We build a hydrogen generator for sites that make their own gas on demand instead of handling cylinders. It needs a PEM water electrolyser stack: the unit that splits deionised water into pressurised hydrogen and unpressurised oxygen. The generator supplies current, pumped water, cooling, gas separation and control. The stack sits in a ventilated, gas-sensed, interlocked cabinet, so it needs no housing of its own. It warms and cools with each run and is exchanged whole.

We need 200 stacks a year. Right, left, front and back are seen from the front of the cabinet.

| Subject | Target or limit |
|---|---|
| Hydrogen | at least 580 L/h (at 0 °C, 1 atm) |
| Hydrogen pressure | 0 to 25 bar, proof 37.5 bar; water side about 1 bar |
| Leakage | hydrogen that passes any seal goes to the cabinet air, not into the oxygen |
| Supply | isolated DC, up to 85 V and 50 A |
| Cooling | 120 L/h of water, leaving at up to 75 °C; no more than 1.3 kW of heat |
| Size, with terminals and fittings | 95 wide, 115 deep, 200 mm high |
| Dry mass | at most 4.2 kg |
| Pipes | three 6 mm tubes from above, 31.5 mm from the stack's axis: water in at the right, out at the left, hydrogen at the front; G1/4 ports |
| Power cables | M6 ring lugs at the back; each terminal takes a hand's 150 N |
| Voltage monitor | reads every cell, through the two power terminals and push-on contacts for 2.8 × 0.5 mm tabs at the front corners |
| Mounting and earth | four M5 pillars underneath on a 40 mm square; M5 earth connection |
| Insulation | live parts to earthed metal tested dry at 500 V |

---

### What the supply and the cabinet decide

At 46 A, one cell makes 46 × 3,600 / (2 × 96,485) × 22.4 = 19.2 L/h of hydrogen. So 580 L/h takes at least 31 cells in series. An aged cell may need 2.4 V, and 34 of them need 81.6 V, which leaves 3.4 V for the cables. I take 34 cells, for 654 L/h.

I estimate 2.17 V a cell at 2 A/cm². Above the thermoneutral 1.48 V, the rest is heat: 34 × 0.69 × 46 = 1.08 kW. In 120 L/h that is a rise of 1,080 / (0.0333 × 4,190) = 7.7 K.

The active area is 46 × 50 mm, or 23 cm². Manifolds, seals and rods bring the plates to 85 mm square. A cell is 2.7 mm high: a 0.5 mm plate and 2.2 mm of frames. The pack is 34 × 2.2 + 33 × 0.5 = 91.3 mm high.

| Choice | Alternative | Why it loses |
|---|---|---|
| 34 cells at 46 A | 17 cells of twice the area | needs 92 A; the supply stops at 50 |
| 2 A/cm² | 1 A/cm², 46 cm² | a square one makes the stack 68 + 39 = 107 mm wide, over the 95 allowed; narrowed to fit, it makes it 84 + 35 + 18 = 137 mm deep with the lug, over 115 |
| Slotted sheets in a moulded frame | channels 0.8 mm deep milled into the plates | 25 channels in each of 6,600 plates a year, and live edges 1.4 mm apart instead of 2.2 |
| Spring-loaded rods | plain rods | twelve M6 rods have a rate of 12 × 193,000 × 28.3 / 130 = 504 kN/mm, so the frames must absorb nearly all growth and creep |
| Frames meet beside the membrane | clamp through the membrane | it swells 0.018 mm in each cell, 0.61 mm in all; the springs have 0.55 mm left |

### Holding 25 bar shut while the pack moves

Hydrogen acts on about 3,240 mm² inside the cathode seal's groove: 8.1 kN at 25 bar, 12.2 kN at proof. The contact pads take 6.0 kN, and the seals an estimated 1.5 kN.

Each of twelve M6 rods carries five opposed sets of four nested disc springs. A disc gives 660 N at 0.225 mm, so at 0.19 mm a rod pulls 4 × 660 × 0.19 / 0.225 = 2.2 kN, and all twelve about 27 kN. At proof, about 7 kN still holds the frames together. Heat should add 0.14 mm, which brings the force to about 31 kN at 73% of the discs' travel.

The rods' heads lie in slots in the top plate and can't turn. The nuts are underneath, where the tubes don't obstruct them.

The hard stop is a land along each side of the cathode frame. Together the lands have about 1,530 mm², so they see 13 MPa cold and 15 MPa hot. Between them the membrane lies in a rebate 0.15 mm deep. It is 0.143 mm thick at most when wet, so its swelling doesn't change the pack's height.

### Keeping the layers in contact

Inside the frames, a pad of four carbon-paper plies is the spring. It goes from 0.84 mm free to about 0.61 mm and should press at 2.3 to 2.6 MPa. Hydrogen pushes the membrane the same way, onto the anode felt. The ribs behind the felt cover half the width, so they see (2.5 + 2.6) × 2 = 10 MPa.

The edges are staggered: cathode felt 46 × 50, subgasket window 48 × 52, anode felt 49 × 53 mm. On the oxygen side, towards which the hydrogen pushes it, the membrane therefore never bridges an open gap.

### Sharing water among 850 channels

Water runs down a 7.5 mm manifold. In each anode frame, two feeds lead to a header, and 25 throats, 0.5 × 0.25 mm, lead on to the channels. The throats resist more than the header, which evens out the flow. The channels are slots in two sheets, and the sheets' ties cross them at different places, so water passes over and under the ties and along the felt. The throats ask the host for a filter of 0.05 mm or finer.

### Keeping hydrogen out of the oxygen

O-rings carry the hydrogen through the anode frames and the water through the cathode frames. The anode seal passes between window and hydrogen manifold. A bleed groove round each gas O-ring opens at the front edge, so what passes the ring reaches the cabinet. The subgasket is bonded to the anode frame's whole lower face.

The membrane isn't bonded. Cathode seal, gas O-ring and hydrogen pressure shut it onto the subgasket, over a lap of 6.75 mm at the manifold. That joint has no bleed, and the model still lacks one. It must get one to the cabinet air before the stack is released. With a hole in the subgasket as wide as the gas O-ring's bore, the ring would seal straight onto the membrane, and the bleed groove round it would carry off what passes. But at 0 bar of hydrogen nothing presses the lap shut: the dry membrane has 0.15 − 0.125 = 0.025 mm of play there, and water at 1 bar would run out through the bleed onto live edges. So a second seal has to be worked out, between bleed and window, with the hydrogen's vents passing under it in a liner only 0.8 mm thick.

### Live metal between earthed plates

The positive terminal is on top. Any leakage current through the water then makes the steel end plate a cathode, which sheds no iron into it. The negative terminal plate closes the manifolds, so the bottom end plate stays dry and can be aluminium. In steel of the same thickness it would add about 120 cm³ × 5.3 g = 0.64 kg and bring the stack to 4.3 kg.

Polyester film 0.5 mm thick separates the pack from both end plates, and PTFE sleeves with 0.4 mm walls cover the rods. The film stands 0.5 mm proud and the terminal plates are set back, which gives 2.7 mm of surface path at the top rim and 2.2 at the bottom. A tongue along each lug gives 4.2 mm there.

Each lug is about 41 mm wide where it leaves the pack. Under 150 N, 10.5 mm out, it sees 150 × 10.5 / (41 × 1.5² / 6) = 102 MPa; titanium grade 2 yields at 275 MPa or more.

The top plate is 20 mm thick: 17.1 mm for drilling and tapping a G1/4 port, 1.8 for the O-ring's seat beneath it, and 1.1 of metal between them.

### Pieces for 200 stacks, 6,800 cells

| Piece | Material | Process, and what it asks |
|---|---|---|
| Top end plate | 316L | milled; sealing face cut after most metal has gone |
| Bottom end plate | 6061-T6 | milled, anodised with threads plugged so that they conduct |
| Terminal plates | titanium grade 2, 1.5 mm | laser cut, tumbled so no burr pierces the film, gold sputtered |
| Bipolar plates | titanium grade 2, 0.5 mm | stamped; holes and outline in one stroke for flatness; gold sputtered |
| Flow fields, screens | titanium grade 2, 0.4 mm | stamped, platinum sputtered |
| Felts | titanium fibre | laser cut, which fuses loose fibre ends |
| Frames, liners | PEEK | injection moulded; no floor under 0.6 mm in the frames |
| Cell seals | FKM | compression moulded |
| Subgaskets, insulators | PEEK film, polyester film | laser cut |
| Membranes | perfluorosulphonic acid film | cut, catalyst printed on both faces |
| Pads | carbon paper | die cut |
| Backing sheet, seat plate | G10, hard 301 | routed; laser cut |
| Sleeves | PTFE | sawn tube |

Bought: bolts (cut to suit each batch of cells), nuts, shim rings, disc springs, O-rings, earthing hardware and twin-ferrule fittings.

### Built upside down

1. Drop the rods into the top plate, turn it face down, and add sleeves, insulator and port O-rings.
2. Bond each subgasket to its anode frame. Fill this tray, cover it with its plate, and turn it over onto the sleeves. Add membrane, cathode frame, liner, seal, felt, pad and water O-rings. A notch off centre in the back edge of the bipolar plates, frames, subgaskets and membranes keys them to the jig.
3. After 34 cells, add terminal plate, insulator, bottom plate, backing sheet and seat plate.
4. Close the pack in a press. Only then fit springs, shim rings and nuts, and tighten crosswise.
5. Fit the earth screw underneath, turn the stack over, and add fittings and earth post. Reset the nuts after a warm run-in.

### Check against the brief

| Target | Verdict |
|---|---|
| 580 L/h | met when new: 654 at 46 A. With cells aged to 2.4 V, only 590 at 41.5 A: ageing to be tested. What diffuses back through the membrane comes off both figures, and has still to be worked out |
| 25 bar, proof 37.5 | frames stay shut by calculation; to be tested |
| Leakage to cabinet air | missed at one joint: a leak between membrane and subgasket would reach the oxygen |
| 85 V, 50 A | met: 74 V, 46 A; cell voltage to be tested |
| 1.3 kW, 75 °C outlet | heat: 1.08 kW estimated when new, but missed if all cells age to 2.4 V: 34 × 0.92 × 46 = 1.44 kW. The generator must lower the current as they age, down to 41.5 A: 34 × 0.92 × 41.5 = 1.30 kW, and still 654 × 41.5 / 46 = 590 L/h. Outlet: to be tested, as the worst channel may reach 78 °C; if it does, the water must come in 3 K cooler |
| 95 × 115 × 200 mm | met: 86 × 103 × 181 |
| 4.2 kg | 3.7 estimated; to be weighed |
| Tubes and ports | met: three G1/4 ports, 31.5 mm out |
| M6 lugs, 150 N | met: 102 MPa, against a yield of at least 275 |
| Every cell read | open: 33 plates with tabs, plus both lugs, reach every cell, but only with comb plugs. The buyer must be asked whether the monitor can have them; if not, the tabs must grow |
| Mounting and earth | met: four M5 holes on a 40 mm square, and an M5 earth post; pillars must be over 23 mm long to clear the rod tips |
| 500 V | to be tested; the shortest dry surface path is 1.3 mm, at the port O-rings' seats |
| 200 a year | not shown: the processes suit 6,800 cells, but the hours to stack them by hand and the cost have yet to be worked out |
| Warm and cold with each run | the springs follow the 0.14 mm; repeated runs to be tested on a short stack |
| Exchanged whole | met: three tube nuts, two lugs, two comb plugs, the earth screw and four pillars free it |

Other weak spots: the tabs are only 4 mm long, so ordinary loose receptacles don't fit and the monitor needs comb plugs, to which the buyer hasn't agreed yet. The pad's load curve, the PEEK's creep and the water's share among channels are estimates, to be confirmed on a short stack. Restacking needs a press and new seals.

design.py (build123d, millimetres) builds the pieces and their assembly, and ends with product, the parts list, where each made piece names the folder of its shop programs. Its other words: bodies: what moves as one, the first standing still; joins: how the copies of a body hold; joints: a tree, each at 0 in the pose drawn; cables: drawn only; order: each copy with the way it comes from, and how far; show: about six seconds of the product at work; comes_out: pulls right out; part_of: the larger machine; yearly: how many are made in a year; spec: the ratings, loads, sizes and flows of such a product; tools: tool points with their payload. Part 1 of 2:

FILE: design.py
"""PEM water electrolyser stack: 34 cells of 23 cm2, 74 V, 46 A, hydrogen at 25 bar."""

from math import ceil, sqrt

from build123d import *


# Ratings: 2 A/cm2, which makes 19 litres of hydrogen an hour in each cell (at 0 C and 1 atm)
AMPS, HYDROGEN_BAR, WATER_BAR = 46, 25, 1
CELL_VOLTS, THERMONEUTRAL_VOLTS = 2.17, 1.48  # the difference becomes heat, which the water carries off

# Outline
SIDE = 85
CORNER_R = 4  # end plates, and the sheets under them
CORNER_CUT = 8  # bipolar plates and frames, at 45 degrees
CUT_R = 0.5  # corners of stamped and moulded outlines
KEY_ASIDE, KEY_W, KEY_DEPTH = 24, 4, 1.5  # a notch in the back of every layer runs on the stacking jig's key bar: none goes on turned or upside down
TOP_PLATE_T, BOTTOM_PLATE_T = 20, 18
EDGE_BREAK = 0.2
INSULATOR_T = 0.5
INSULATOR_LIP = 0.5  # with the terminal plates set back, the way from live to earthed metal is 2.7 at the top and 2.2 at the bottom
TONGUE_L, TONGUE_MARGIN, TONGUE_R = 3, 2.5, 1  # an insulator runs on along its lug, and past the flanks: 4.2 of creepage there, and 1 short of the M6 washer
BACKING_T = 0.8
SEAT_T = 1

# Tie rods: DIN 931 hexagon bolts M6, with a DIN 988 ring and an ISO 4032 nut under the springs
ROD_D, ROD_PITCH, ROD_HEAD_H, TIP_CHAMFER = 6, 1, 4, 0.6
ROD_L = 152
STOCK_ROD_L, STOCK_ROD_THREAD = 160, 24  # bolts and sleeves are cut to suit each batch of cells: the thread serves a pack up to 6 lower or higher
ROD_OUT, ROD_ASIDE = 35.5, 14  # two along each side
ROD_CORNER = 33.5  # two on each diagonal
ROD_HOLE = 6.6  # ISO 273 medium
WASHER_OD, WASHER_ID, WASHER_T = 12, 6.06, 1
NUT_AF, NUT_H = 10, 5.2  # the heads have the same hexagon
SLOT_W, SLOT_DEPTH = 10.2, 6  # keeps a head from turning
SLOT_IN = 32.5  # centre of a side slot's round end
POCKET_IN, POCKET_OUT = 31, 35  # centres of a corner slot's ends, in x and y
SLEEVE_OD, SLEEVE_WALL, SLEEVE_L = 7, 0.4, 119.4  # stands on the seat plate, and leaves 0.7 for its growth and the pack's settling
SLEEVE_HOLE, SLEEVE_SOCKET = 7.4, 6  # through backing sheet, bottom plate and pack, and so deep into the top plate
SOCKET_LEAD = 1.5  # leads a sleeve in, and leaves 2 of creepage over the insulator

# Disc springs: DIN 2093 A 12.5. Four nested discs give 2.27 kN at 63% of their travel (73% when the stack is hot), twelve packs 27 kN.
# Pads take 6.0 kN, seals 1.5 and hydrogen 8.1 (12.2 at the proof pressure of 37.5 bar): the frames stay shut to 60 bar, or at 25 bar until the pack has settled by 0.43.
# The cathode frames' lands are the stop, and no membrane lies on them: the springs follow only 0.14 of heat and about 0.15 of creep. The nuts are set again after the warm run-in.
DISC_OD, DISC_ID, DISC_T = 12.5, 6.2, 0.7
DISC_FREE_H, DISC_SQUEEZE = 1, 0.19
DISC_FITTED_H = DISC_FREE_H - DISC_SQUEEZE
DISCS_NESTED, DISC_SETS = 4, 5
DISC_SET_H = DISC_FITTED_H + (DISCS_NESTED - 1) * DISC_T

# One cell, from its cathode (below) to its anode (above), so that oxygen rises off the felt and dragged water drains.
# Its inlays are oblong, sizes in x and y, and fit their windows one way only.
CELLS = 34
PLATE_T = 0.5
CATHODE_FRAME_T, MEMBRANE_T, SUBGASKET_T, ANODE_FRAME_T = 0.95, 0.125, 0.05, 1.2  # the frames are gauged to +-0.02
REBATE_DEPTH, REBATE_ROOT_R = 0.15, 0.1  # in the cathode frame: the membrane, 0.143 thick at most when wet, swells and creeps in it freely
LAND_IN, LAND_L, COLLAR_W = 31, 47, 0.9  # the rebate leaves a land along each side, and a collar round each water O-ring: the clamp's hard stop, at 13 MPa
MEMBRANE_BORDER, MEMBRANE_PLAY = 1, 0.5  # beyond the cathode seal's groove at the least, and short of the lands
LINER_T = CATHODE_FRAME_T - REBATE_DEPTH  # gauged to stand no higher than the rebate's floor
MEMBRANE_AT = CATHODE_FRAME_T - MEMBRANE_T
ANODE_AT = CATHODE_FRAME_T + SUBGASKET_T
CELL_T = ANODE_AT + ANODE_FRAME_T
CELL_PITCH = PLATE_T + CELL_T
ACTIVE, CATHODE_PLAY = (46, 50), 0.2  # 23 cm2: catalysts, cathode felt and pad; their play all round
STAGGER = 1  # the subgasket's window is so much wider all round: the membrane steps up through it clear of the cathode felt's edge
ANODE, ANODE_PLAY = (49, 53), 0.1  # the anode felt reaches 0.5 over the subgasket
INLAY_R = 0.4
CATHODE_FELT_T, ANODE_FELT_T = 0.25, 0.4
# The pad is a pack of carbon fibre paper, 95 g/m2 (Freudenberg H23 or equal), bought to its load curve: a ply is 0.21 thick free, 0.170 at 1 MPa, 0.155 at 2 and 0.144 at 3.
# With the catalysts, its room is 0.61 dry and 0.59 wet, which gives 2.3 and 2.6 MPa. A cell's layers are gauged and matched to hold that room to +-0.03: 1.7 to 3.3 MPa.
PAD_PLIES, PLY_T = 4, 0.21
PAD_T = PAD_PLIES * PLY_T
SCREEN_T = 0.4  # flow field and screen: with the felt they fill the anode frame
CHANNELS, CHANNEL_PITCH, CHANNEL_W = 25, 2, 1  # at 25 bar, 10 MPa on the ribs and 16 in the felt between them
TIE_W, FIELD_TIE_PITCH, SCREEN_TIE_PITCH = 1, 20, 16  # the two sheets' ties cross the channels in turn

# Streams, by their angle from +x
WATER_IN, WATER_OUT, HYDROGEN = 0, 180, 270
WATER = (WATER_IN, WATER_OUT)
STREAMS = (*WATER, HYDROGEN)
WAY_OUT, WATER_WAY_D, GAS_WAY_D = 34.5, 7.5, 3.5  # manifolds; the hydrogen's lies outside the anode seal, and the water's outside the cathode seal
FEEDS, FEED_PITCH, FEED_W = 2, 2.4, 1.2  # from a manifold to its header; narrow, so that all cells get the same flow
HEADER_OUT, HEADER_W, HEADER_L = 27.2, 2, 50.5  # spreads the water over the channels
THROAT_W, THROAT_DEPTH, THROAT_ROOT_R = 0.5, 0.25, 0.2  # from a header to each channel; they resist more than the headers, so that the edge channels get their water
VENTS, VENT_PITCH, VENT_W, VENT_DEPTH = 2, 2, 1.2, 0.2  # hydrogen, from the pad to its manifold

# Cell seals, by their centre lines, which at front and back lie one over the other: squeezed 25%, grooves filled to 80 and 83%
LOOP_DEPTH, LOOP_R = 56.5, 3
ANODE_LOOP, CATHODE_LOOP = (60, LOOP_DEPTH), (52, LOOP_DEPTH)
WATER_EAR_R, GAS_EAR_R = 5.5, 4.5  # round the manifolds: the anode seal's, and the cathode seal's
LOBE_OUT, LOBE_ASIDE, LOBE_R = 30, 4, 2.5  # keys the cathode liner, so that its vents face the plate
SCALLOP_R, SCALLOP_DEPTH = 6, 0.6  # in each long side of the liner: the stub of its gate stays out of the seal's groove
SEAL_W, SEAL_BEVEL, SEAL_BLEND = 1.2, 0.3, 1.2
ANODE_SEAL_H, CATHODE_SEAL_H = 0.8, 1.1
GROOVE_W, GROOVE_DEPTH, ROOT_R = 1.7, 0.6, 0.3  # the water's feeds and headers are as deep: no floor is under 0.6
PIP_D, PIP_ASIDE = 1.8, 20  # pips centre a seal, and wedge it in its groove
WATER_RING_ID, WATER_RING_CORD = 8, 1.25  # through the cathode frame, from plate to subgasket: squeezed 24%
GAS_RING_ID, GAS_RING_CORD = 4, 1.6  # through the anode frame, from plate to subgasket: squeezed 25%
WATER_RING_BORE, GAS_RING_BORE = WATER_RING_ID + 2 * WATER_RING_CORD, GAS_RING_ID + 2 * GAS_RING_CORD
BLEED_R, BLEED_W, BLEED_DEPTH, BLEED_ROOT_R = 4.5, 0.6, 0.3, 0.2  # a groove between gas O-ring and anode seal, open to the pack's edge: what passes the ring goes to the air, not the oxygen
FLUTE_DEPTH = 0.4  # in the ring's bore: leads what passes the ring's lower face up to that groove

# Terminals
TAB_W, TAB_L, TAB_R = 2.8, 4, 1  # cell voltage tabs for 2.8 push-on connectors: DIN 46244 in width and thickness, but shorter, as they end at the end plates' corners
TAB_HOLE, TAB_HOLE_BACK = 1.3, 1.6  # detent hole, and its centre from the tip
TAB_ROOT = (SIDE - CORNER_CUT) / sqrt(2)
TAB_ANGLES = (225, 315)
TERMINAL_T = 1.5  # carries 46 A from its lug with a loss of 1 W
TOP_SETBACK, BOTTOM_SETBACK = 1, 0.5  # of the terminal plates, from the end plates' edges
LUG_OUT, LUG_ASIDE, LUG_R, LUG_BLEND = 53, 14, 7, 5  # at the back, one to each side; flanks at 45 degrees: 105 MPa under a hand's 150 N
LUG_HOLE = 6.4  # lug M6

# Earthing and mounting: M5 throughout
SCREW_D, SCREW_PITCH, SCREW_HOLE = 5, 0.8, 5.5
SCREW_TAPPED, SCREW_DRILLED = 12, 14  # to the tap's tip, which leaves 10 of full thread
MOUNT_PITCH = 40  # four holes underneath, for the host's pillars
EARTH_ASIDE = 24  # away from the upper lug
POST_L, POST_STUD, POST_AF, POST_DEPTH = 10, 8, 8, 8.5  # keeps the earth wire's lug off the pack, however it is turned
POST_UNDERCUT = 1.5 * SCREW_PITCH
EARTH_L, EARTH_AF, EARTH_HEAD_H = 10, 8, 3.5  # ISO 4017 M5
EARTH_WASHER_OD, EARTH_WASHER_ID, EARTH_WASHER_T = 10, 5.3, 1  # ISO 7089 M5
LOCK_WASHER_OD, LOCK_WASHER_ID, LOCK_WASHER_T, LOCK_WASHER_SPLIT, SPLIT_ANGLE = 9.2, 5.1, 1.2, 0.3, 30  # DIN 127 B M5

# Ports: ISO 7-1 Rp 1/4, in the upper half of its limits, where it is also ISO 228 G1/4. The core is reamed H7: both allow 11.445 to 11.549.
PORT_OUT = 31.5
PORT_D, PORT_PITCH, PORT_CORE = 13.16, 1.337, 11.5
PORT_PILOT, PORT_REAMED = 11.3, 16.5  # the drill before the reamer, and how deep that goes
PORT_TAPPED, PORT_DEPTH = 15, 17.1  # to the tip of a tap with a lead of two pitches, which leaves 12.3 of full thread
PASSAGE_D = 5  # from a port's floor to its manifold
PORT_RING_ID, PORT_RING_CORD = 6, 3  # lines the passage: wetted steel ends 2.3 from the terminal plate
RING_SEAT_D, RING_SEAT_DEPTH = PORT_RING_ID + 2 * PORT_RING_CORD, 1.8  # with the insulator 2.3 deep: squeezed 23%
RING_SEAT_LEAD = 0.8  # leaves 1.3 of creepage on the ring's dry, enclosed side

# Twin-ferrule male connectors, 6 mm tube x ISO 7-1 R 1/4, with their nuts drawn up; heights from the end plate's face
# The stud tapers 1 in 16 and wedges in its port at 30 N m, twice the nut's torque; an anaerobic sealant for oxygen service seals and locks it
TUBE_D, FITTING_AF = 6.1, 14
STUD_L, FITTING_BORE = 10, 4.8
BODY_HEX_AT = 1  # a taper stud's hexagon stays clear of the plate
BODY_HEX_H, NECK_D, NECK_TOP, THREAD_FROM = 4, 9, 7.5, 8.5
BODY_TOP, TUBE_STOP = 15.5, 7.5
NUT_THREAD_D, NUT_PITCH = 11.1, 1.27  # 7/16-20 UNF
FITTING_NUT_AT, FITTING_NUT_HEX_H, FITTING_NUT_H, FITTING_NUT_CROWN_D = 9.5, 9.5, 13.5, 13.8
FITTING_NUT_LIP = 2.5
FERRULE_D, FERRULE_NOSE_D, CONE_D, CONE_DEPTH = 9, 6.6, 8.2, 2.5
FRONT_FERRULE_H, BACK_FERRULE_H, FERRULE_RIM = 5, 3.3, 1.25
CAM_D, CAM_DEPTH = 8.2, 0.8  # the front ferrule's mouth, which turns the back ferrule's nose in onto the tube
NUT_TURNS = 5  # until it is off its thread

# Heights of undersides; the stack stands on its rods' tips
Z_TOP_FACE = ROD_L + SLOT_DEPTH
Z_TOP_PLATE = Z_TOP_FACE - TOP_PLATE_T
Z_TOP_INSULATOR = Z_TOP_PLATE - INSULATOR_T
Z_ANODE_TERMINAL = Z_TOP_INSULATOR - TERMINAL_T
Z_CELLS = [Z_ANODE_TERMINAL - CELL_T - i * CELL_PITCH for i in range(CELLS)]
Z_CATHODE_TERMINAL = Z_CELLS[-1] - TERMINAL_T
Z_BOTTOM_INSULATOR = Z_CATHODE_TERMINAL - INSULATOR_T
Z_BOTTOM_PLATE = Z_BOTTOM_INSULATOR - BOTTOM_PLATE_T
Z_BACKING = Z_BOTTOM_PLATE - BACKING_T
Z_SEAT = Z_BACKING - SEAT_T
Z_WASHER = Z_SEAT - DISC_SETS * DISC_SET_H - WASHER_T
Z_NUT = Z_WASHER - NUT_H
Z_PORT_RING = (Z_TOP_INSULATOR + Z_TOP_PLATE + RING_SEAT_DEPTH) / 2
Z_FERRULE = Z_TOP_FACE + BODY_TOP - CONE_DEPTH

QUARTERS = (0, 90, 180, 270)
ON_FLOOR = (Align.CENTER, Align.CENTER, Align.MIN)
HANGING = (Align.CENTER, Align.CENTER, Align.MAX)
OVER = Rot(180, 0, 0)


def around(angles, out, aside=0, z=0):
    """Places at these angles about the stack's axis, each with its x pointing outward."""
    return [Rot(0, 0, angle) * Pos(out, aside, z) for angle in angles]


# A head's corners point along its slot
RODS = [*around(QUARTERS, ROD_OUT, -ROD_ASIDE), *around(QUARTERS, ROD_OUT, ROD_ASIDE), *(place * Rot(0, 0, 45) for place in around(QUARTERS, ROD_CORNER, ROD_CORNER))]
WATER_WAYS, GAS_WAY = around(WATER, WAY_OUT), around([HYDROGEN], WAY_OUT)[0]
WAYS = [*WATER_WAYS, GAS_WAY]
MOUNTS = around(QUARTERS, MOUNT_PITCH / 2, MOUNT_PITCH / 2)
UNDERSIDE_HOLES = [*MOUNTS, Pos(0, 0, 0)]  # the middle one takes the screw that earths the bottom end plate
EARTH_POINT = Location((EARTH_ASIDE, SIDE / 2, TOP_PLATE_T / 2), (-90, 0, 0))


def oblong(size, radius, grow=0):
    """A rounded rectangle, grown all round."""
    with BuildSketch() as plan:
        RectangleRounded(size[0] + 2 * grow, size[1] + 2 * grow, radius + grow)
    return plan.sketch


def end_outline(hole_d, grow=0):
    """The end plates' rounded square, grown all round, with twelve holes."""
    with BuildSketch() as outline:
        add(oblong((SIDE, SIDE), CORNER_R, grow))
        with Locations(*RODS):
            Circle(hole_d / 2, mode=Mode.SUBTRACT)
    return outline.sketch


def terminal_outline(setback, lug_x):
    """Set back from the end plates' edges, with a flared lug behind."""
    edge = SIDE / 2 - setback
    rise = LUG_OUT + LUG_R * sqrt(2) - edge
    with BuildSketch() as outline:
        add(end_outline(SLEEVE_HOLE, -setback))
        Polygon((lug_x - rise, edge), (lug_x + rise, edge), (lug_x, edge + rise), align=None)
        fillet([outline.vertices().sort_by_distance((lug_x + side * rise, edge, 0))[0] for side in (-1, 1)], LUG_BLEND)
        fillet(outline.vertices().sort_by(Axis.Y)[-1], LUG_R)
        with Locations((lug_x, LUG_OUT)):
            Circle(LUG_HOLE / 2, mode=Mode.SUBTRACT)
    return outline.sketch


def insulator_outline(lug_x):
    """Proud of the end plates' edges, with a tongue where the lug crosses them."""
    edge = SIDE / 2 + INSULATOR_LIP
    half = LUG_OUT + (LUG_R + TONGUE_MARGIN) * sqrt(2) - edge
    corners = [(lug_x + side * (half - out), edge + out) for side, out in ((-1, 0), (1, 0), (1, TONGUE_L), (-1, TONGUE_L))]
    with BuildSketch() as outline:
        add(end_outline(SLEEVE_HOLE, INSULATOR_LIP))
        Polygon(*corners, align=None)
        fillet([outline.vertices().sort_by_distance((*corner, 0))[0] for corner in corners], TONGUE_R)
    return outline.sketch


def pack_outline(water_d=WATER_WAY_D, gas_d=GAS_WAY_D):
    """The pack's square, with cut corners, key notch, sleeve holes and manifolds."""
    with BuildSketch() as outline:
        Rectangle(SIDE, SIDE)
        chamfer(outline.vertices(), CORNER_CUT)
        with Locations((KEY_ASIDE, SIDE / 2)):
            Rectangle(KEY_W, 2 * KEY_DEPTH, mode=Mode.SUBTRACT)
        fillet(outline.vertices(), CUT_R)
        for places, d in ((RODS, SLEEVE_HOLE), (WATER_WAYS, water_d), ([GAS_WAY], gas_d)):
            with Locations(*places):
                Circle(d / 2, mode=Mode.SUBTRACT)
    return outline.sketch


def sealed_room(size, ears, grow):
    """What a seal's centre line encloses, grown all round: a loop round the window, with an ear of the given radius at each place."""
    with BuildSketch() as room:
        add(oblong(size, LOOP_R, grow))
        for place, ear_r in ears:
            with Locations(place):
                SlotCenterPoint((-2 * ear_r, 0), (0, 0), 2 * (ear_r + grow))
            root = (place * Pos(-4 * ear_r, 0)).position
            fillet(room.vertices().sort_by_distance(root)[:2], max(SEAL_BLEND - grow, ROOT_R))
    return room.sketch


def anode_room(grow):
    return sealed_room(ANODE_LOOP, [(way, WATER_EAR_R) for way in WATER_WAYS], grow)


def cathode_room(grow):
    return sealed_room(CATHODE_LOOP, [(GAS_WAY, GAS_EAR_R), (Location((LOBE_ASIDE, LOBE_OUT), 90), LOBE_R)], grow)


def seal_track(room, width):
    """A seal or its groove, round this room."""
    with BuildSketch() as track:
        add(room(width / 2))
        add(room(-width / 2), mode=Mode.SUBTRACT)
    return track.sketch


def sharp_corners(plan):
    """The vertices at which an outline turns a corner."""
    edges = plan.face().outer_wire().order_edges()
    return [plan.vertices().sort_by_distance(a @ 1)[0] for a, b in zip(edges, [*edges[1:], edges[0]]) if (a % 1).get_angle(b % 0) > 1]


def rebate_plan(inset=0):
    """The membrane's room between the cathode frame's four lands, drawn in from them by inset. It runs out at the pack's corners."""
    border = cathode_room(GROOVE_W / 2 + MEMBRANE_BORDER + MEMBRANE_PLAY - inset)
    with BuildSketch() as plan:
        Rectangle(SIDE + CORNER_CUT, SIDE + CORNER_CUT)
        with Locations(*around(QUARTERS, LAND_IN - inset)):
            Rectangle(SIDE / 2, LAND_L + 2 * inset, align=(Align.MIN, Align.CENTER), mode=Mode.SUBTRACT)
        with Locations(*WATER_WAYS):
            Circle(WATER_RING_BORE / 2 + COLLAR_W + inset, mode=Mode.SUBTRACT)
        add(border)
        fillet(sharp_corners(plan.sketch_local), CUT_R + inset)
    return plan.sketch


def tapped_hole(d, core, tapped, drilled):
    """The room of a blind thread with a broken mouth, from z = 0 down."""
    with BuildPart() as hole:
        Cylinder(core / 2, drilled, align=HANGING)
        Cylinder(d / 2, tapped, align=HANGING)
        Cone(d / 2, d / 2 + EDGE_BREAK, EDGE_BREAK, align=HANGING)
    return hole.part


def screw_hole():
    return tapped_hole(SCREW_D, SCREW_D - SCREW_PITCH, SCREW_TAPPED, SCREW_DRILLED)


# End plates and their sheets


def make_top_end_plate():
    port, earth_hole = tapped_hole(PORT_D, PORT_CORE, PORT_TAPPED, PORT_REAMED), screw_hole()
    with BuildPart() as plate:
        with BuildSketch():
            RectangleRounded(SIDE, SIDE, CORNER_R)
        extrude(amount=TOP_PLATE_T)
        with BuildSketch(Plane.XY.offset(TOP_PLATE_T)):  # slots for the rods' heads
            with Locations(*around(QUARTERS, SIDE / 2, -ROD_ASIDE), *around(QUARTERS, SIDE / 2, ROD_ASIDE)):
                SlotCenterToCenter(SIDE - 2 * SLOT_IN, SLOT_W)
            with Locations(*around(QUARTERS, (POCKET_IN + POCKET_OUT) / 2, (POCKET_IN + POCKET_OUT) / 2)):
                SlotCenterToCenter((POCKET_OUT - POCKET_IN) * sqrt(2), SLOT_W, rotation=45)
        extrude(amount=-SLOT_DEPTH, mode=Mode.SUBTRACT)
        chamfer(plate.edges().group_by(Axis.Z)[0] + plate.edges().group_by(Axis.Z)[-1], EDGE_BREAK)
        with Locations(*[Pos(0, 0, TOP_PLATE_T - SLOT_DEPTH) * rod for rod in RODS]):  # the countersink clears the fillet under a head
            CounterSinkHole(ROD_HOLE / 2, ROD_HOLE / 2 + EDGE_BREAK, TOP_PLATE_T, 90)
        with Locations(*[rod * OVER for rod in RODS]):  # sleeve sockets
            CounterSinkHole(SLEEVE_HOLE / 2, SLEEVE_HOLE / 2 + SOCKET_LEAD, SLEEVE_SOCKET, 90)
        with Locations(*around(STREAMS, PORT_OUT, z=TOP_PLATE_T)):  # ISO 7-1 Rp 1/4 and ISO 228 G1/4
            Hole(PORT_PILOT / 2, PORT_DEPTH)
            add(port, mode=Mode.SUBTRACT)
        with Locations(*[way * OVER for way in WAYS]):  # O-ring seats, and passages into the ports
            Hole(RING_SEAT_D / 2, RING_SEAT_DEPTH)
            Cone(RING_SEAT_D / 2, RING_SEAT_D / 2 + RING_SEAT_LEAD, RING_SEAT_LEAD, align=HANGING, mode=Mode.SUBTRACT)
            Hole(PASSAGE_D / 2, TOP_PLATE_T - PORT_TAPPED)
        with Locations(EARTH_POINT):
            add(earth_hole, mode=Mode.SUBTRACT)
    return plate.part


def make_bottom_end_plate():
    """The host holds the stack by it. A screw through the seat plate earths it, by way of springs, rods and top end plate."""
    hole = screw_hole()
    with BuildPart() as plate:
        extrude(end_outline(SLEEVE_HOLE), BOTTOM_PLATE_T)
        chamfer(plate.edges().group_by(Axis.Z)[0] + plate.edges().group_by(Axis.Z)[-1], EDGE_BREAK)
        with Locations(*[Pos(0, 0, BOTTOM_PLATE_T) * rod for rod in RODS]):  # lead-ins for the sleeves
            CounterSinkHole(SLEEVE_HOLE / 2, SLEEVE_HOLE / 2 + SOCKET_LEAD, BOTTOM_PLATE_T, 90)
        with Locations(*[place * OVER for place in UNDERSIDE_HOLES]):
            add(hole, mode=Mode.SUBTRACT)
    return plate.part


def make_top_insulator():
    """The port O-rings stand in its three wide holes and seal straight onto the terminal plate."""
    with BuildPart() as film:
        extrude(insulator_outline(-LUG_ASIDE), INSULATOR_T)
        with Locations(*WAYS):
            Hole(RING_SEAT_D / 2)
    return film.part


def make_bottom_insulator():
    with BuildPart() as film:
        extrude(insulator_outline(LUG_ASIDE), INSULATOR_T)
    return film.part


def underside_sheet(hole_d, thickness):
    with BuildPart() as sheet:
        extrude(end_outline(hole_d), thickness)
        with Locations(*UNDERSIDE_HOLES):
            Hole(SCREW_HOLE / 2)
    return sheet.part


def make_backing_sheet():
    """Keeps the stainless seat plate off the anodised face of the bottom end plate."""
    return underside_sheet(SLEEVE_HOLE, BACKING_T)


def make_seat_plate():
    """The hard face that the disc springs bear on."""
    return underside_sheet(ROD_HOLE, SEAT_T)


# Cells


def make_bipolar_plate():
    with BuildPart() as plate:
        with BuildSketch() as outline:
            add(pack_outline())
            with Locations(*around(TAB_ANGLES, TAB_ROOT + TAB_L)):
                RectangleRounded(TAB_L + 2 * TAB_R, TAB_W, TAB_R, align=(Align.MAX, Align.CENTER))
            for root in around(TAB_ANGLES, TAB_ROOT):
                fillet(outline.vertices().sort_by_distance(root.position)[:2], CUT_R)
            with Locations(*around(TAB_ANGLES, TAB_ROOT + TAB_L - TAB_HOLE_BACK)):
                Circle(TAB_HOLE / 2, mode=Mode.SUBTRACT)
        extrude(amount=PLATE_T)
    return plate.part


def make_anode_terminal_plate():
    """The positive pole, so that what leaks through the water makes the wetted end plate a cathode, which sheds no iron."""
    with BuildPart() as plate:
        extrude(terminal_outline(TOP_SETBACK, -LUG_ASIDE), TERMINAL_T)
        with Locations(*WATER_WAYS):
            Hole(PASSAGE_D / 2)
        with Locations(GAS_WAY):
            Hole(GAS_WAY_D / 2)
    return plate.part


def make_cathode_terminal_plate():
    """The negative pole. It shuts the manifolds, so that the bottom end plate stays dry."""
    with BuildPart() as plate:
        extrude(terminal_outline(BOTTOM_SETBACK, LUG_ASIDE), TERMINAL_T)
    return plate.part


def recess(plan, depth=GROOVE_DEPTH, root_r=ROOT_R):
    """A groove, channel or rebate in a frame: this plan, sunk from z = 0 down to a floor with round roots."""
    with BuildPart() as room:
        extrude(plan, depth, dir=(0, 0, -1))
        fillet(room.edges().group_by(Axis.Z)[0], root_r)
    return room.part


def make_anode_frame():
    """Water, seal and bleed groove lie in its upper face. Its lower face is one flat land, sealed by the subgasket that is laminated to it."""
    with BuildSketch() as throats:
        with GridLocations(0, CHANNEL_PITCH, 1, CHANNELS):  # the ribs between them stand behind the cathode seal
            Rectangle(2 * HEADER_OUT, THROAT_W)
    with BuildSketch() as headers:
        with Locations(*around(WATER, HEADER_OUT)):
            RectangleRounded(HEADER_W, HEADER_L, CUT_R)
            with GridLocations(0, FEED_PITCH, 1, FEEDS):
                Rectangle(WAY_OUT - HEADER_OUT, FEED_W, align=(Align.MIN, Align.CENTER))
    with BuildSketch() as bleed:
        with Locations(GAS_WAY):
            Circle(BLEED_R + BLEED_W / 2)
            Circle(BLEED_R - BLEED_W / 2, mode=Mode.SUBTRACT)
        with Locations(GAS_WAY * Pos(-BLEED_R, 0)):  # from the flute
            Rectangle(BLEED_R, BLEED_W, align=(Align.MIN, Align.CENTER))
        with Locations(GAS_WAY * Pos(BLEED_R, 0)):  # to the edge
            Rectangle(SIDE / 2 - WAY_OUT, BLEED_W, align=(Align.MIN, Align.CENTER))
    recesses = [
        recess(headers.sketch), recess(throats.sketch, THROAT_DEPTH, THROAT_ROOT_R),
        recess(seal_track(anode_room, GROOVE_W)), recess(bleed.sketch, BLEED_DEPTH, BLEED_ROOT_R),
    ]
    with BuildPart() as frame:
        with BuildSketch():
            add(pack_outline(gas_d=GAS_RING_BORE))
            add(oblong(ANODE, INLAY_R, ANODE_PLAY), mode=Mode.SUBTRACT)
            with Locations(GAS_WAY * Pos(-FLUTE_DEPTH, 0)):  # the flute, on the side where the cathode seal doesn't pass under it
                SlotOverall(GAS_RING_BORE, BLEED_W, mode=Mode.SUBTRACT)
        extrude(amount=ANODE_FRAME_T)
        with Locations((0, 0, ANODE_FRAME_T)):
            add(recesses, mode=Mode.SUBTRACT)
    return frame.part


def make_cathode_frame():
    """Backs the cathode seal. Its lands bear on the anode frame beside the membrane, and set the seal's squeeze. The gap along them vents the seal's outer side to the pack's edge."""
    rebate = recess(rebate_plan(), REBATE_DEPTH, REBATE_ROOT_R)
    with BuildPart() as frame:
        with BuildSketch():
            add(pack_outline(water_d=WATER_RING_BORE))
            add(cathode_room(GROOVE_W / 2), mode=Mode.SUBTRACT)
        extrude(amount=CATHODE_FRAME_T)
        with Locations((0, 0, CATHODE_FRAME_T)):
            add(rebate, mode=Mode.SUBTRACT)
    return frame.part


def make_cathode_liner():
    """The inner wall of the cathode seal's groove. Level with the rebate's floor, it centres felt and pad, and backs the gas O-ring over its vents."""
    with BuildPart() as liner:
        with BuildSketch():
            add(cathode_room(-GROOVE_W / 2))
            add(oblong(ACTIVE, INLAY_R, CATHODE_PLAY), mode=Mode.SUBTRACT)
            with Locations(GAS_WAY):
                Circle(GAS_WAY_D / 2, mode=Mode.SUBTRACT)
            with Locations(*around(WATER, (CATHODE_LOOP[0] - GROOVE_W) / 2 + SCALLOP_R - SCALLOP_DEPTH)):  # for the gates
                Circle(SCALLOP_R, mode=Mode.SUBTRACT)
        extrude(amount=LINER_T)
        with BuildSketch():  # vents
            with Locations(GAS_WAY):
                with GridLocations(0, VENT_PITCH, 1, VENTS):
                    Rectangle(WAY_OUT, VENT_W, align=(Align.MAX, Align.CENTER))
        extrude(amount=VENT_DEPTH, mode=Mode.SUBTRACT)
    return liner.part


def cell_seal(room, loop, height):
    """Bevelled to a narrow bead on both faces, so that little of the clamp load goes into it."""
    with BuildPart() as seal:
        extrude(seal_track(room, SEAL_W), height)
        chamfer(seal.edges().filter_by(Plane.XY), SEAL_BEVEL)
        with BuildSketch(Plane.XY.offset(SEAL_BEVEL)):  # two pips along each side
            with Locations(*GridLocations(loop[0], 2 * PIP_ASIDE, 2, 2), *GridLocations(2 * PIP_ASIDE, loop[1], 2, 2)):
                Circle(PIP_D / 2)
        extrude(amount=height - 2 * SEAL_BEVEL)
    return seal.part


def make_anode_seal():
    return cell_seal(anode_room, ANODE_LOOP, ANODE_SEAL_H)


def make_cathode_seal():
    return cell_seal(cathode_room, CATHODE_LOOP, CATHODE_SEAL_H)


def make_membrane():
    """Lies in the cathode frame's rebate, located on the corner sleeves. It is its own gasket: cathode seal, gas O-ring and the hydrogen's pressure shut it onto the smooth subgasket.
    Its catalysts are coats a few microns thick on the active area: iridium above, platinum below."""
    room = rebate_plan(MEMBRANE_PLAY)
    with BuildPart() as membrane:
        with BuildSketch() as outline:
            add(pack_outline())
            add(room, mode=Mode.INTERSECT)
            fillet(sharp_corners(outline.sketch_local), CUT_R)
        extrude(amount=MEMBRANE_T)
    return membrane.part


def make_subgasket():
    """A film with a heat-curing adhesive on its upper face, hot-pressed onto the anode frame, which seals that joint all over.
    It carries the membrane over the gap between anode felt and frame."""
    with BuildPart() as film:
        with BuildSketch():
            add(pack_outline())
            add(oblong(ACTIVE, INLAY_R, STAGGER), mode=Mode.SUBTRACT)  # the pad lifts the membrane through this window onto the anode felt; it stands here flat
        extrude(amount=SUBGASKET_T)
    return film.part


def inlay(size, thickness):
    with BuildPart() as layer:
        extrude(oblong(size, INLAY_R), thickness)
    return layer.part


def make_anode_felt():
    """Water soaks through it to the catalyst, and oxygen comes back. Flush with its frame, it backs the membrane against the hydrogen's pressure."""
    return inlay(ANODE, ANODE_FELT_T)


def make_cathode_felt():
    """Hydrogen passes through it from the catalyst to the pad."""
    return inlay(ACTIVE, CATHODE_FELT_T)


def make_spring_pad():
    """The cell's spring, at its free thickness; its plies are drawn as one, simplified. It takes up the membrane's swell, and follows 0.03 of creep
    with over half of its pressure left. Current crosses it, and hydrogen runs through its pores and round its edge to the vents."""
    return inlay(ACTIVE, PAD_T)


def slot_places(pitch):
    """The middles of the slots along every channel; the last ones leave a whole tie at the rim, or run out through it."""
    return GridLocations(pitch, CHANNEL_PITCH, ceil((ANODE[0] - 2 * TIE_W) / pitch), CHANNELS)


def slotted_sheet(pitch):
    with BuildPart() as sheet:
        with BuildSketch():
            add(oblong(ANODE, INLAY_R))
            with slot_places(pitch):
                SlotOverall(pitch - TIE_W, CHANNEL_W, mode=Mode.SUBTRACT)
        extrude(amount=SCREEN_T)
    return sheet.part


def make_anode_flow_field():
    """Lies against the plate, open to both headers. Its ties turn all the water through the screen's slots, along the felt."""
    return slotted_sheet(FIELD_TIE_PITCH)


def make_anode_screen():
    """Lies rib on rib with the flow field, and carries the felt out to its edge."""
    return slotted_sheet(SCREEN_TIE_PITCH)


# Clamp and fasteners


def ring(outside, inside, height):
    with BuildPart() as body:
        with BuildSketch():
            Circle(outside / 2)
            Circle(inside / 2, mode=Mode.SUBTRACT)
        extrude(amount=height)
    return body.part


def hexagon(across_flats, height):
    """A head or nut blank, its corners turned off at 30 degrees."""
    flat, corner = across_flats / 2 - EDGE_BREAK, across_flats / sqrt(3) + EDGE_BREAK
    drop = (corner - flat) / sqrt(3)
    with BuildPart() as blank:
        with BuildSketch():
            RegularPolygon(across_flats / 2, 6, major_radius=False)
        extrude(amount=height)
        with BuildSketch(Plane.XZ):
            Polygon((0, 0), (flat, 0), (corner, drop), (corner, height - drop), (flat, height), (0, height), align=None)
        revolve(axis=Axis.Z, mode=Mode.INTERSECT)
    return blank.part


def make_rod_sleeve():
    return ring(SLEEVE_OD, SLEEVE_OD - 2 * SLEEVE_WALL, SLEEVE_L)


def hexagon_bolt(d, length, across_flats, head_h):
    with BuildPart() as bolt:
        add(hexagon(across_flats, head_h))
        with BuildSketch():
            Circle(d / 2)
        extrude(amount=-length)
        chamfer(bolt.edges().group_by(Axis.Z)[0], TIP_CHAMFER)
    return bolt.part


def make_tie_rod():
    return hexagon_bolt(ROD_D, ROD_L, NUT_AF, ROD_HEAD_H)


def make_tie_washer():
    return ring(WASHER_OD, WASHER_ID, WASHER_T)


def make_tie_nut():
    with BuildPart() as nut:
        add(hexagon(NUT_AF, NUT_H))
        Hole(ROD_D / 2)
    return nut.part


def make_disc_spring():
    """As fitted, pressed down by the nut. The outer edge stands on z = 0."""
    with BuildPart() as disc:
        with BuildSketch(Plane.XZ):
            Polygon((DISC_OD / 2, 0), (DISC_OD / 2, DISC_T), (DISC_ID / 2, DISC_FITTED_H), (DISC_ID / 2, DISC_FITTED_H - DISC_T), align=None)
        revolve(axis=Axis.Z)
    return disc.part


def disc_places():
    """One pack, from the seat plate down: the sets face each other in turn, and the first bears on the plate with its outer edge."""
    places = []
    for k in range(DISC_SETS):
        for i in range(DISCS_NESTED):
            top = Z_SEAT - k * DISC_SET_H - i * DISC_T
            places.append(Pos(0, 0, top - DISC_FITTED_H) if k % 2 else Pos(0, 0, top) * OVER)
    return places


def make_earth_post():
    with BuildPart() as post:
        Cylinder(0.59 * POST_AF, POST_L, align=ON_FLOOR)
        chamfer(post.edges().filter_by(GeomType.CIRCLE), 0.08 * POST_AF)  # turned ends, which cut the hexagon's corners
        with BuildSketch():
            RegularPolygon(POST_AF / 2, 6, major_radius=False, rotation=30)
        extrude(amount=POST_L, mode=Mode.INTERSECT)
        with Locations((0, 0, POST_L)):
            Cylinder(SCREW_D / 2, POST_DEPTH, align=HANGING, mode=Mode.SUBTRACT)  # female thread, at its major diameter
        Cylinder(SCREW_D / 2 - 0.65 * SCREW_PITCH, POST_UNDERCUT, align=HANGING)
        with Locations((0, 0, -POST_UNDERCUT)):
            Cylinder(SCREW_D / 2, POST_STUD - POST_UNDERCUT, align=HANGING)  # stud
        chamfer(post.edges().group_by(Axis.Z)[0], 0.6 * SCREW_PITCH)
    return post.part


def make_earth_screw():
    return hexagon_bolt(SCREW_D, EARTH_L, EARTH_AF, EARTH_HEAD_H)


def make_earth_washer():
    return ring(EARTH_WASHER_OD, EARTH_WASHER_ID, EARTH_WASHER_T)


def make_lock_washer():
    """Pressed flat, as under the tightened screw."""
    with BuildPart() as washer:
        add(ring(LOCK_WASHER_OD, LOCK_WASHER_ID, LOCK_WASHER_T))
        with Locations(Location((LOCK_WASHER_OD / 2, 0, LOCK_WASHER_T / 2), (SPLIT_ANGLE, 0, 0))):
            Box(LOCK_WASHER_OD / 2, LOCK_WASHER_SPLIT, 4 * LOCK_WASHER_T, mode=Mode.SUBTRACT)
    return washer.part


# Fittings


def fitting_hexagon(height):
    """Faced square from hexagon bar."""
    with BuildPart() as blank:
        with BuildSketch():
            RegularPolygon(FITTING_AF / 2, 6, major_radius=False)
        extrude(amount=height)
    return blank.part


def make_fitting_body():
    stud_tip, flats = (PORT_D - PORT_CORE) / 2, fitting_hexagon(BODY_HEX_H)
    with BuildPart() as body:
        with Locations((0, 0, BODY_HEX_AT)):
            add(flats)
        with BuildSketch(Plane.XZ):
            Polygon(
                (0, -STUD_L), (PORT_CORE / 2, -STUD_L), (PORT_D / 2, stud_tip - STUD_L), (PORT_D / 2, BODY_HEX_AT),  # R 1/4 stud, plain at its gauge diameter
                (NECK_D / 2, BODY_HEX_AT), (NECK_D / 2, NECK_TOP), (NUT_THREAD_D / 2, THREAD_FROM), (NUT_THREAD_D / 2, BODY_TOP), (0, BODY_TOP),
                align=None,
            )
        revolve(axis=Axis.Z)
        with BuildSketch(Plane.XZ):
            Polygon(
                (0, -STUD_L), (FITTING_BORE / 2, -STUD_L), (FITTING_BORE / 2, TUBE_STOP),
                (TUBE_D / 2, TUBE_STOP), (TUBE_D / 2, BODY_TOP - CONE_DEPTH - EDGE_BREAK),  # the tube's socket
                (FERRULE_NOSE_D / 2, BODY_TOP - CONE_DEPTH), (CONE_D / 2, BODY_TOP), (0, BODY_TOP),  # the front ferrule's seat
                align=None,
            )
        revolve(axis=Axis.Z, mode=Mode.SUBTRACT)
    return body.part


def make_fitting_nut():
    with BuildPart() as nut:
        add(fitting_hexagon(FITTING_NUT_HEX_H))
        Cylinder(FITTING_NUT_CROWN_D / 2, FITTING_NUT_H, align=ON_FLOOR)
        chamfer(nut.edges().group_by(Axis.Z)[-1], EDGE_BREAK)
        Cylinder(NUT_THREAD_D / 2, FITTING_NUT_H - FITTING_NUT_LIP, align=ON_FLOOR, mode=Mode.SUBTRACT)
        Hole(TUBE_D / 2)
    return nut.part


def make_front_ferrule():
    """Seals between the tube and the body's cone."""
    with BuildPart() as ferrule:
        with BuildSketch(Plane.XZ):
            Polygon(
                (TUBE_D / 2, 0), (FERRULE_NOSE_D / 2, 0), (FERRULE_D / 2, FRONT_FERRULE_H - FERRULE_RIM), (FERRULE_D / 2, FRONT_FERRULE_H),
                (CAM_D / 2, FRONT_FERRULE_H), (FERRULE_NOSE_D / 2, FRONT_FERRULE_H - CAM_DEPTH), (TUBE_D / 2, FRONT_FERRULE_H - CAM_DEPTH - EDGE_BREAK),
                align=None,
            )
        revolve(axis=Axis.Z)
    return ferrule.part


def make_back_ferrule():
    """Drives the front ferrule, and grips the tube."""
    with BuildPart() as ferrule:
        with BuildSketch(Plane.XZ):
            Polygon(
                (TUBE_D / 2, 0), (FERRULE_NOSE_D / 2, 0), (CAM_D / 2, CAM_DEPTH), (CAM_D / 2, BACK_FERRULE_H - FERRULE_RIM),
                (FERRULE_D / 2, BACK_FERRULE_H - FERRULE_RIM), (FERRULE_D / 2, BACK_FERRULE_H), (TUBE_D / 2, BACK_FERRULE_H),
                align=None,
            )
        revolve(axis=Axis.Z)
    return ferrule.part


def o_ring(bore, cord):
    with BuildPart() as body:
        Torus((bore + cord) / 2, cord / 2)
    return body.part


def make_port_o_ring():
    return o_ring(PORT_RING_ID, PORT_RING_CORD)


def make_water_o_ring():
    return o_ring(WATER_RING_ID, WATER_RING_CORD)


def make_gas_o_ring():
    return o_ring(GAS_RING_ID, GAS_RING_CORD)


# Product

UP, DOWN, BACK = [0, 0, 1], [0, 0, -1], [0, 1, 0]
HAND_NEWTONS = 150  # on a lug, while its cable is fitted
CLEAR = 20  # a piece starts so far outside what is there
NUTS = {"water inlet nut": WATER_IN, "water outlet nut": WATER_OUT, "hydrogen nut": HYDROGEN}


def copies(piece, count, first=1):
    return [f"{piece}-{n}" for n in range(first, first + count)]


def xyz(place):
    return [round(v, 3) for v in place.position]


def point(stream, out, z):
    return xyz(around([stream], out, z=z)[0])


def thread(male, d, pitch, start, end):
    return {"male": male, "d": d, "pitch": pitch, "from": start, "to": end}


def screw_thread(mouth):
    return thread(False, SCREW_D, SCREW_PITCH, xyz(mouth), xyz(mouth * Pos(0, 0, -SCREW_TAPPED)))


def stacked(names, z):
    """The stack is built upside down on its top plate: each layer comes over the rods' tips, and a hand settles it on the seals."""
    return {"put": names, "from": DOWN, "travel": round(z + CLEAR)}


def cell_steps(n, z):
    """Anode frame and subgasket are hot-pressed into a tray on a pinned jig. The tray is filled face up, covered with its plate, and turned over onto the sleeves."""
    in_tray = [f"{layer}-{n}" for layer in ("Anode felt", "Anode screen", "Anode flow field", "Anode seal", "Gas O-ring")]
    cover = f"Bipolar plate-{n - 1}" if n > 1 else "Anode terminal plate-1"
    return [
        {"group": f"anode {n}", "steps": [
            {"put": [f"Anode frame-{n}"]},
            {"put": [f"Subgasket-{n}"], "from": DOWN, "travel": CLEAR},
            *({"put": [copy], "from": UP, "travel": CLEAR} for copy in (*in_tray, cover)),
        ]},
        stacked([f"@anode {n}"], z),
        *(stacked([f"{layer}-{n}"], z) for layer in ("Membrane", "Cathode frame", "Cathode liner", "Cathode seal", "Cathode felt", "Spring pad")),
        stacked(copies("Water O-ring", len(WATER), 1 + (n - 1) * len(WATER)), z),
    ]

GILDED = {"material": "titanium grade 2", "finish": "#e8d9b0 pvd titanium"}  # sputtered with gold, against a resistive oxide
PLATINISED = {"material": "titanium grade 2", "finish": "titanium"}  # sputtered with platinum
FKM = {"material": "rubber FKM", "finish": "black rubber"}
PEEK = {"material": "PEEK", "finish": "#353335 plastic"}
STAINLESS = {"material": "stainless steel 316", "finish": "stainless steel"}

product = {
    "name": "PEM water electrolyser stack, 34 cells",
    "yearly": 200,
    "part_of": "hydrogen generator",
    "pieces": {
        "Top end plate": {"folder": "top_end_plate", "material": "stainless steel 316L", "finish": "stainless steel", "threads": [
            *(thread(False, PORT_D, PORT_PITCH, point(s, PORT_OUT, TOP_PLATE_T), point(s, PORT_OUT, TOP_PLATE_T - PORT_TAPPED)) for s in STREAMS),
            screw_thread(EARTH_POINT),
        ]},
        "Bottom end plate": {"folder": "bottom_end_plate", "material": "aluminium 6061-T6", "finish": "anodised aluminium", "threads": [
            screw_thread(place * OVER) for place in UNDERSIDE_HOLES
        ]},
        "Top insulator": {"folder": "top_insulator", "material": "polyester film", "finish": "black plastic"},
        "Bottom insulator": {"folder": "bottom_insulator", "material": "polyester film", "finish": "white plastic"},
        "Backing sheet": {"folder": "backing_sheet", "material": "G10 laminate", "finish": "black plastic"},
        "Seat plate": {"folder": "seat_plate", "material": "stainless spring steel 301", "finish": "stainless steel"},
        "Cathode terminal plate": {"folder": "cathode_terminal_plate", **GILDED},
        "Anode terminal plate": {"folder": "anode_terminal_plate", **GILDED},
        "Bipolar plate": {"folder": "bipolar_plate", **GILDED},
        "Anode flow field": {"folder": "anode_flow_field", **PLATINISED},
        "Anode screen": {"folder": "anode_screen", **PLATINISED},
        "Anode felt": {"folder": "anode_felt", **PLATINISED},  # sintered titanium fibre sheet, 56% open pores
        "Cathode felt": {"folder": "cathode_felt", **PLATINISED},  # sintered titanium fibre sheet, 56% open pores
        "Spring pad": {"folder": "spring_pad", "material": "felt", "finish": "black felt"},  # four plies of carbon fibre paper H23, 0.45 g/cm3
        "Anode frame": {"folder": "anode_frame", **PEEK},
        "Cathode frame": {"folder": "cathode_frame", **PEEK},
        "Cathode liner": {"folder": "cathode_liner", **PEEK},
        "Subgasket": {"folder": "subgasket", **PEEK},
        "Anode seal": {"folder": "anode_seal", **FKM},
        "Cathode seal": {"folder": "cathode_seal", **FKM},
        "Membrane": {"folder": "membrane", "material": "PFA", "finish": "#1c1c22 plastic"},  # catalyst-coated perfluorosulphonic acid film
        "Rod sleeve": {"folder": "rod_sleeve", "material": "PTFE", "finish": "white plastic"},
        "Tie rod": {"bought": f"hexagon bolt DIN 931 M{ROD_D} x {ROD_L}, A4-80, cut from {STOCK_ROD_L} long", **STAINLESS, "threads": [
            thread(True, ROD_D, ROD_PITCH, [0, 0, -ROD_L], [0, 0, STOCK_ROD_THREAD - STOCK_ROD_L]),
        ]},
        "Tie washer": {"bought": f"shim ring {ROD_D} x {WASHER_OD} x {WASHER_T}, stainless, DIN 988", **STAINLESS},
        "Tie nut": {"bought": f"ISO4032 M{ROD_D}", **STAINLESS},
        "Disc spring": {"bought": "disc spring DIN 2093 A, 12.5 x 6.2 x 0.7, 660 N", "material": "spring steel 51CrV4", "finish": "zinc steel", "grams": 0.51},
        "Earth post": {"bought": "male-female hexagon standoff M5 x 10 + 8, 8 across flats, brass", "material": "brass", "finish": "brass", "grams": 4.64, "threads": [
            thread(True, SCREW_D, SCREW_PITCH, [0, 0, -POST_UNDERCUT], [0, 0, -POST_STUD]),
            thread(False, SCREW_D, SCREW_PITCH, [0, 0, POST_L], [0, 0, POST_L - POST_DEPTH]),
        ]},
        "Earth screw": {"bought": f"ISO4017 M{SCREW_D}x{EARTH_L}", **STAINLESS},
        "Earth washer": {"bought": f"ISO7089 M{SCREW_D}", **STAINLESS},
        "Lock washer": {"bought": "spring lock washer M5, DIN 127 B, 5.1 x 9.2 x 1.2", "material": "spring steel C67S", "finish": "zinc steel", "grams": 0.364},
        "Fitting body": {"bought": "twin-ferrule compression fitting body, R1/4 taper stud, 6 mm tube", **STAINLESS, "threads": [
            thread(True, PORT_D, PORT_PITCH, [0, 0, BODY_HEX_AT], [0, 0, -STUD_L]),
            thread(True, NUT_THREAD_D, NUT_PITCH, [0, 0, THREAD_FROM], [0, 0, BODY_TOP]),
        ]},
        "Fitting nut": {"bought": "compression fitting nut 7/16-20, 6 mm tube", **STAINLESS, "threads": [
            thread(False, NUT_THREAD_D, NUT_PITCH, [0, 0, 0], [0, 0, FITTING_NUT_HEX_H]),
        ]},
        "Front ferrule": {"bought": "compression fitting front ferrule, 6 mm tube", **STAINLESS},
        "Back ferrule": {"bought": "compression fitting back ferrule, 6 mm tube", **STAINLESS},
        "Port O-ring": {"bought": f"ORING {PORT_RING_ID}x{PORT_RING_CORD}", **FKM},
        "Water O-ring": {"bought": f"ORING {WATER_RING_ID}x{WATER_RING_CORD}", **FKM},
        "Gas O-ring": {"bought": f"ORING {GAS_RING_ID}x{GAS_RING_CORD}", **FKM},
    },
    "bodies": {"stack": ["Top end plate-1"], **{nut: [f"Fitting nut-{n}"] for n, nut in enumerate(NUTS, 1)}},
    "joins": [
        *([body, "Top end plate-1", "glue"] for body in copies("Fitting body", len(STREAMS))),  # the thread sealant
        *([film, frame, "glue"] for film, frame in zip(copies("Subgasket", CELLS), copies("Anode frame", CELLS))),  # laminated
    ],
    "joints": [
        {"name": nut, "type": "screw", "on": "stack", "moves": nut, "at": point(stream, PORT_OUT, Z_TOP_FACE + FITTING_NUT_AT), "axis": UP, "pitch": NUT_PITCH, "range": [0, 360 * NUT_TURNS], "comes_out": True}
        for nut, stream in NUTS.items()
    ],
    # Supply: the host's isolated rectifier, 74 V DC, 46 A, through its 63 A fuse and its own 16 mm2 cables to the two M6 lugs (plus above, minus below).
    # The host's cell monitor takes both lugs, and the tabs with a comb plug at each corner: each has a contact on every second plate, and its housing covers the tabs between.
    # Its earth wire goes under the screw on the earth post. The stack has no wire of its own.
    # The host's pump gives 120 litres of water an hour, which warm by 8 K; its valves hold and relieve the hydrogen, and its cabinet guards the live edges, is ventilated, and senses what the bleeds let out.
    "cables": [],
    "order": [
        {"put": ["Top end plate-1"]},
        {"put": copies("Tie rod", len(RODS)), "from": UP, "travel": ROD_L + CLEAR},
        stacked(copies("Rod sleeve", len(RODS)), Z_TOP_PLATE),
        stacked(["Top insulator-1"], Z_TOP_INSULATOR),
        stacked(copies("Port O-ring", len(STREAMS)), Z_PORT_RING),
        *(step for n, z in enumerate(Z_CELLS, 1) for step in cell_steps(n, z)),
        stacked(["Cathode terminal plate-1"], Z_CATHODE_TERMINAL),
        stacked(["Bottom insulator-1"], Z_BOTTOM_INSULATOR),
        stacked(["Bottom end plate-1"], Z_BOTTOM_INSULATOR),
        stacked(["Backing sheet-1"], Z_BACKING),
        stacked(["Seat plate-1"], Z_SEAT),
        # A press now bears on the middle of the seat plate, shuts the pack by the 18 that its seals stand proud, and holds it with 10 kN until the nuts are set.
        # The rods then stand 23 out, for 21.7 of free springs, washer and nut. The stack is opened under the same press.
        *(stacked(copies("Disc spring", len(RODS), 1 + k * len(RODS)), Z_SEAT) for k in range(DISC_SETS * DISCS_NESTED)),
        stacked(copies("Tie washer", len(RODS)), Z_WASHER),
        stacked(copies("Tie nut", len(RODS)), Z_NUT),  # waxed, and tightened crosswise until each spring pack is down by 0.95
        stacked(["Lock washer-2"], Z_SEAT),
        stacked(["Earth screw-2"], Z_SEAT),
        *({"put": copies(piece, len(STREAMS)), "from": UP, "travel": CLEAR} for piece in ("Fitting body", "Front ferrule", "Back ferrule", "Fitting nut")),
        *({"put": [copy], "from": BACK, "travel": 2 * CLEAR} for copy in ("Earth post-1", "Earth washer-1", "Lock washer-1", "Earth screw-1")),
    ],
    "show": [
        *({"move": {nut: 360 * NUT_TURNS}, "seconds": 1.3} for nut in NUTS),
        {"move": {nut: 0 for nut in NUTS}, "seconds": 2},
    ],
    "spec": {
        "size": [SIDE, None, Z_TOP_FACE + FITTING_NUT_AT + FITTING_NUT_H],
        "grams": 3700,
        "volts": round(CELLS * CELL_VOLTS), "amps": AMPS, "hz": 0, "cooling": "water", "ip": "IP00",
        "ka": 0.3,  # an estimate of what a shorted stack gives for a moment
        "watts": round(CELLS * CELL_VOLTS * AMPS), "watts_lost": round(CELLS * (CELL_VOLTS - THERMONEUTRAL_VOLTS) * AMPS),
        "mates": [
            *(["Top end plate-1", "G1/4", point(s, PORT_OUT, Z_TOP_FACE), UP] for s in STREAMS),
            ["Anode terminal plate-1", "lug M6", [-LUG_ASIDE, LUG_OUT, Z_ANODE_TERMINAL], DOWN],
            ["Cathode terminal plate-1", "lug M6", [LUG_ASIDE, LUG_OUT, Z_CELLS[-1]], UP],
            ["Bottom end plate-1", f"holes {MOUNT_PITCH}"],
            ["Bottom end plate-1", f"M{SCREW_D}"],
            ["Bipolar plate-1", f"push-on tab {TAB_W} x {PLATE_T}, {TAB_L} long"],
        ],
        "swap": {"pull": UP, "grip": "Top end plate-1", "release": "hydrogen nut", "live": False, "tools": True},  # all three nuts, both lugs, the earth screw and the host's pillars are undone
        "flows": [
            {"of": "water", "bar": WATER_BAR, "in": point(WATER_IN, PORT_OUT, Z_TOP_FACE + BODY_HEX_H), "out": point(WATER_OUT, PORT_OUT, Z_TOP_FACE + BODY_HEX_H)},
            {"of": "hydrogen", "bar": HYDROGEN_BAR, "in": [VENT_PITCH / 2, -(ACTIVE[1] + CATHODE_PLAY) / 2, Z_CELLS[-1] + VENT_DEPTH / 2], "out": point(HYDROGEN, PORT_OUT, Z_TOP_FACE + BODY_HEX_H)},
        ],
        "loads": [
            {"in": "Cathode frame-1", "bar": HYDROGEN_BAR}, {"in": "Top end plate-1", "bar": HYDROGEN_BAR},
            {"on": "Anode terminal plate-1", "newtons": HAND_NEWTONS, "way": DOWN, "at": [-LUG_ASIDE, LUG_OUT, Z_TOP_INSULATOR]},
        ],
    },
}

if __name__ == "__main__":
    bipolar_plate, membrane, subgasket, spring_pad = make_bipolar_plate(), make_membrane(), make_subgasket(), make_spring_pad()
    anode_frame, anode_seal, anode_field, anode_screen, anode_felt = make_anode_frame(), make_anode_seal(), make_anode_flow_field(), make_anode_screen(), make_anode_felt()
    cathode_frame, cathode_seal, cathode_liner, cathode_felt = make_cathode_frame(), make_cathode_seal(), make_cathode_liner(), make_cathode_felt()
    port_o_ring, water_o_ring, gas_o_ring = make_port_o_ring(), make_water_o_ring(), make_gas_o_ring()
    tie_rod, sleeve, disc_spring, tie_washer, tie_nut = make_tie_rod(), make_rod_sleeve(), make_disc_spring(), make_tie_washer(), make_tie_nut()
    fitting_body, fitting_nut, front_ferrule, back_ferrule = make_fitting_body(), make_fitting_nut(), make_front_ferrule(), make_back_ferrule()
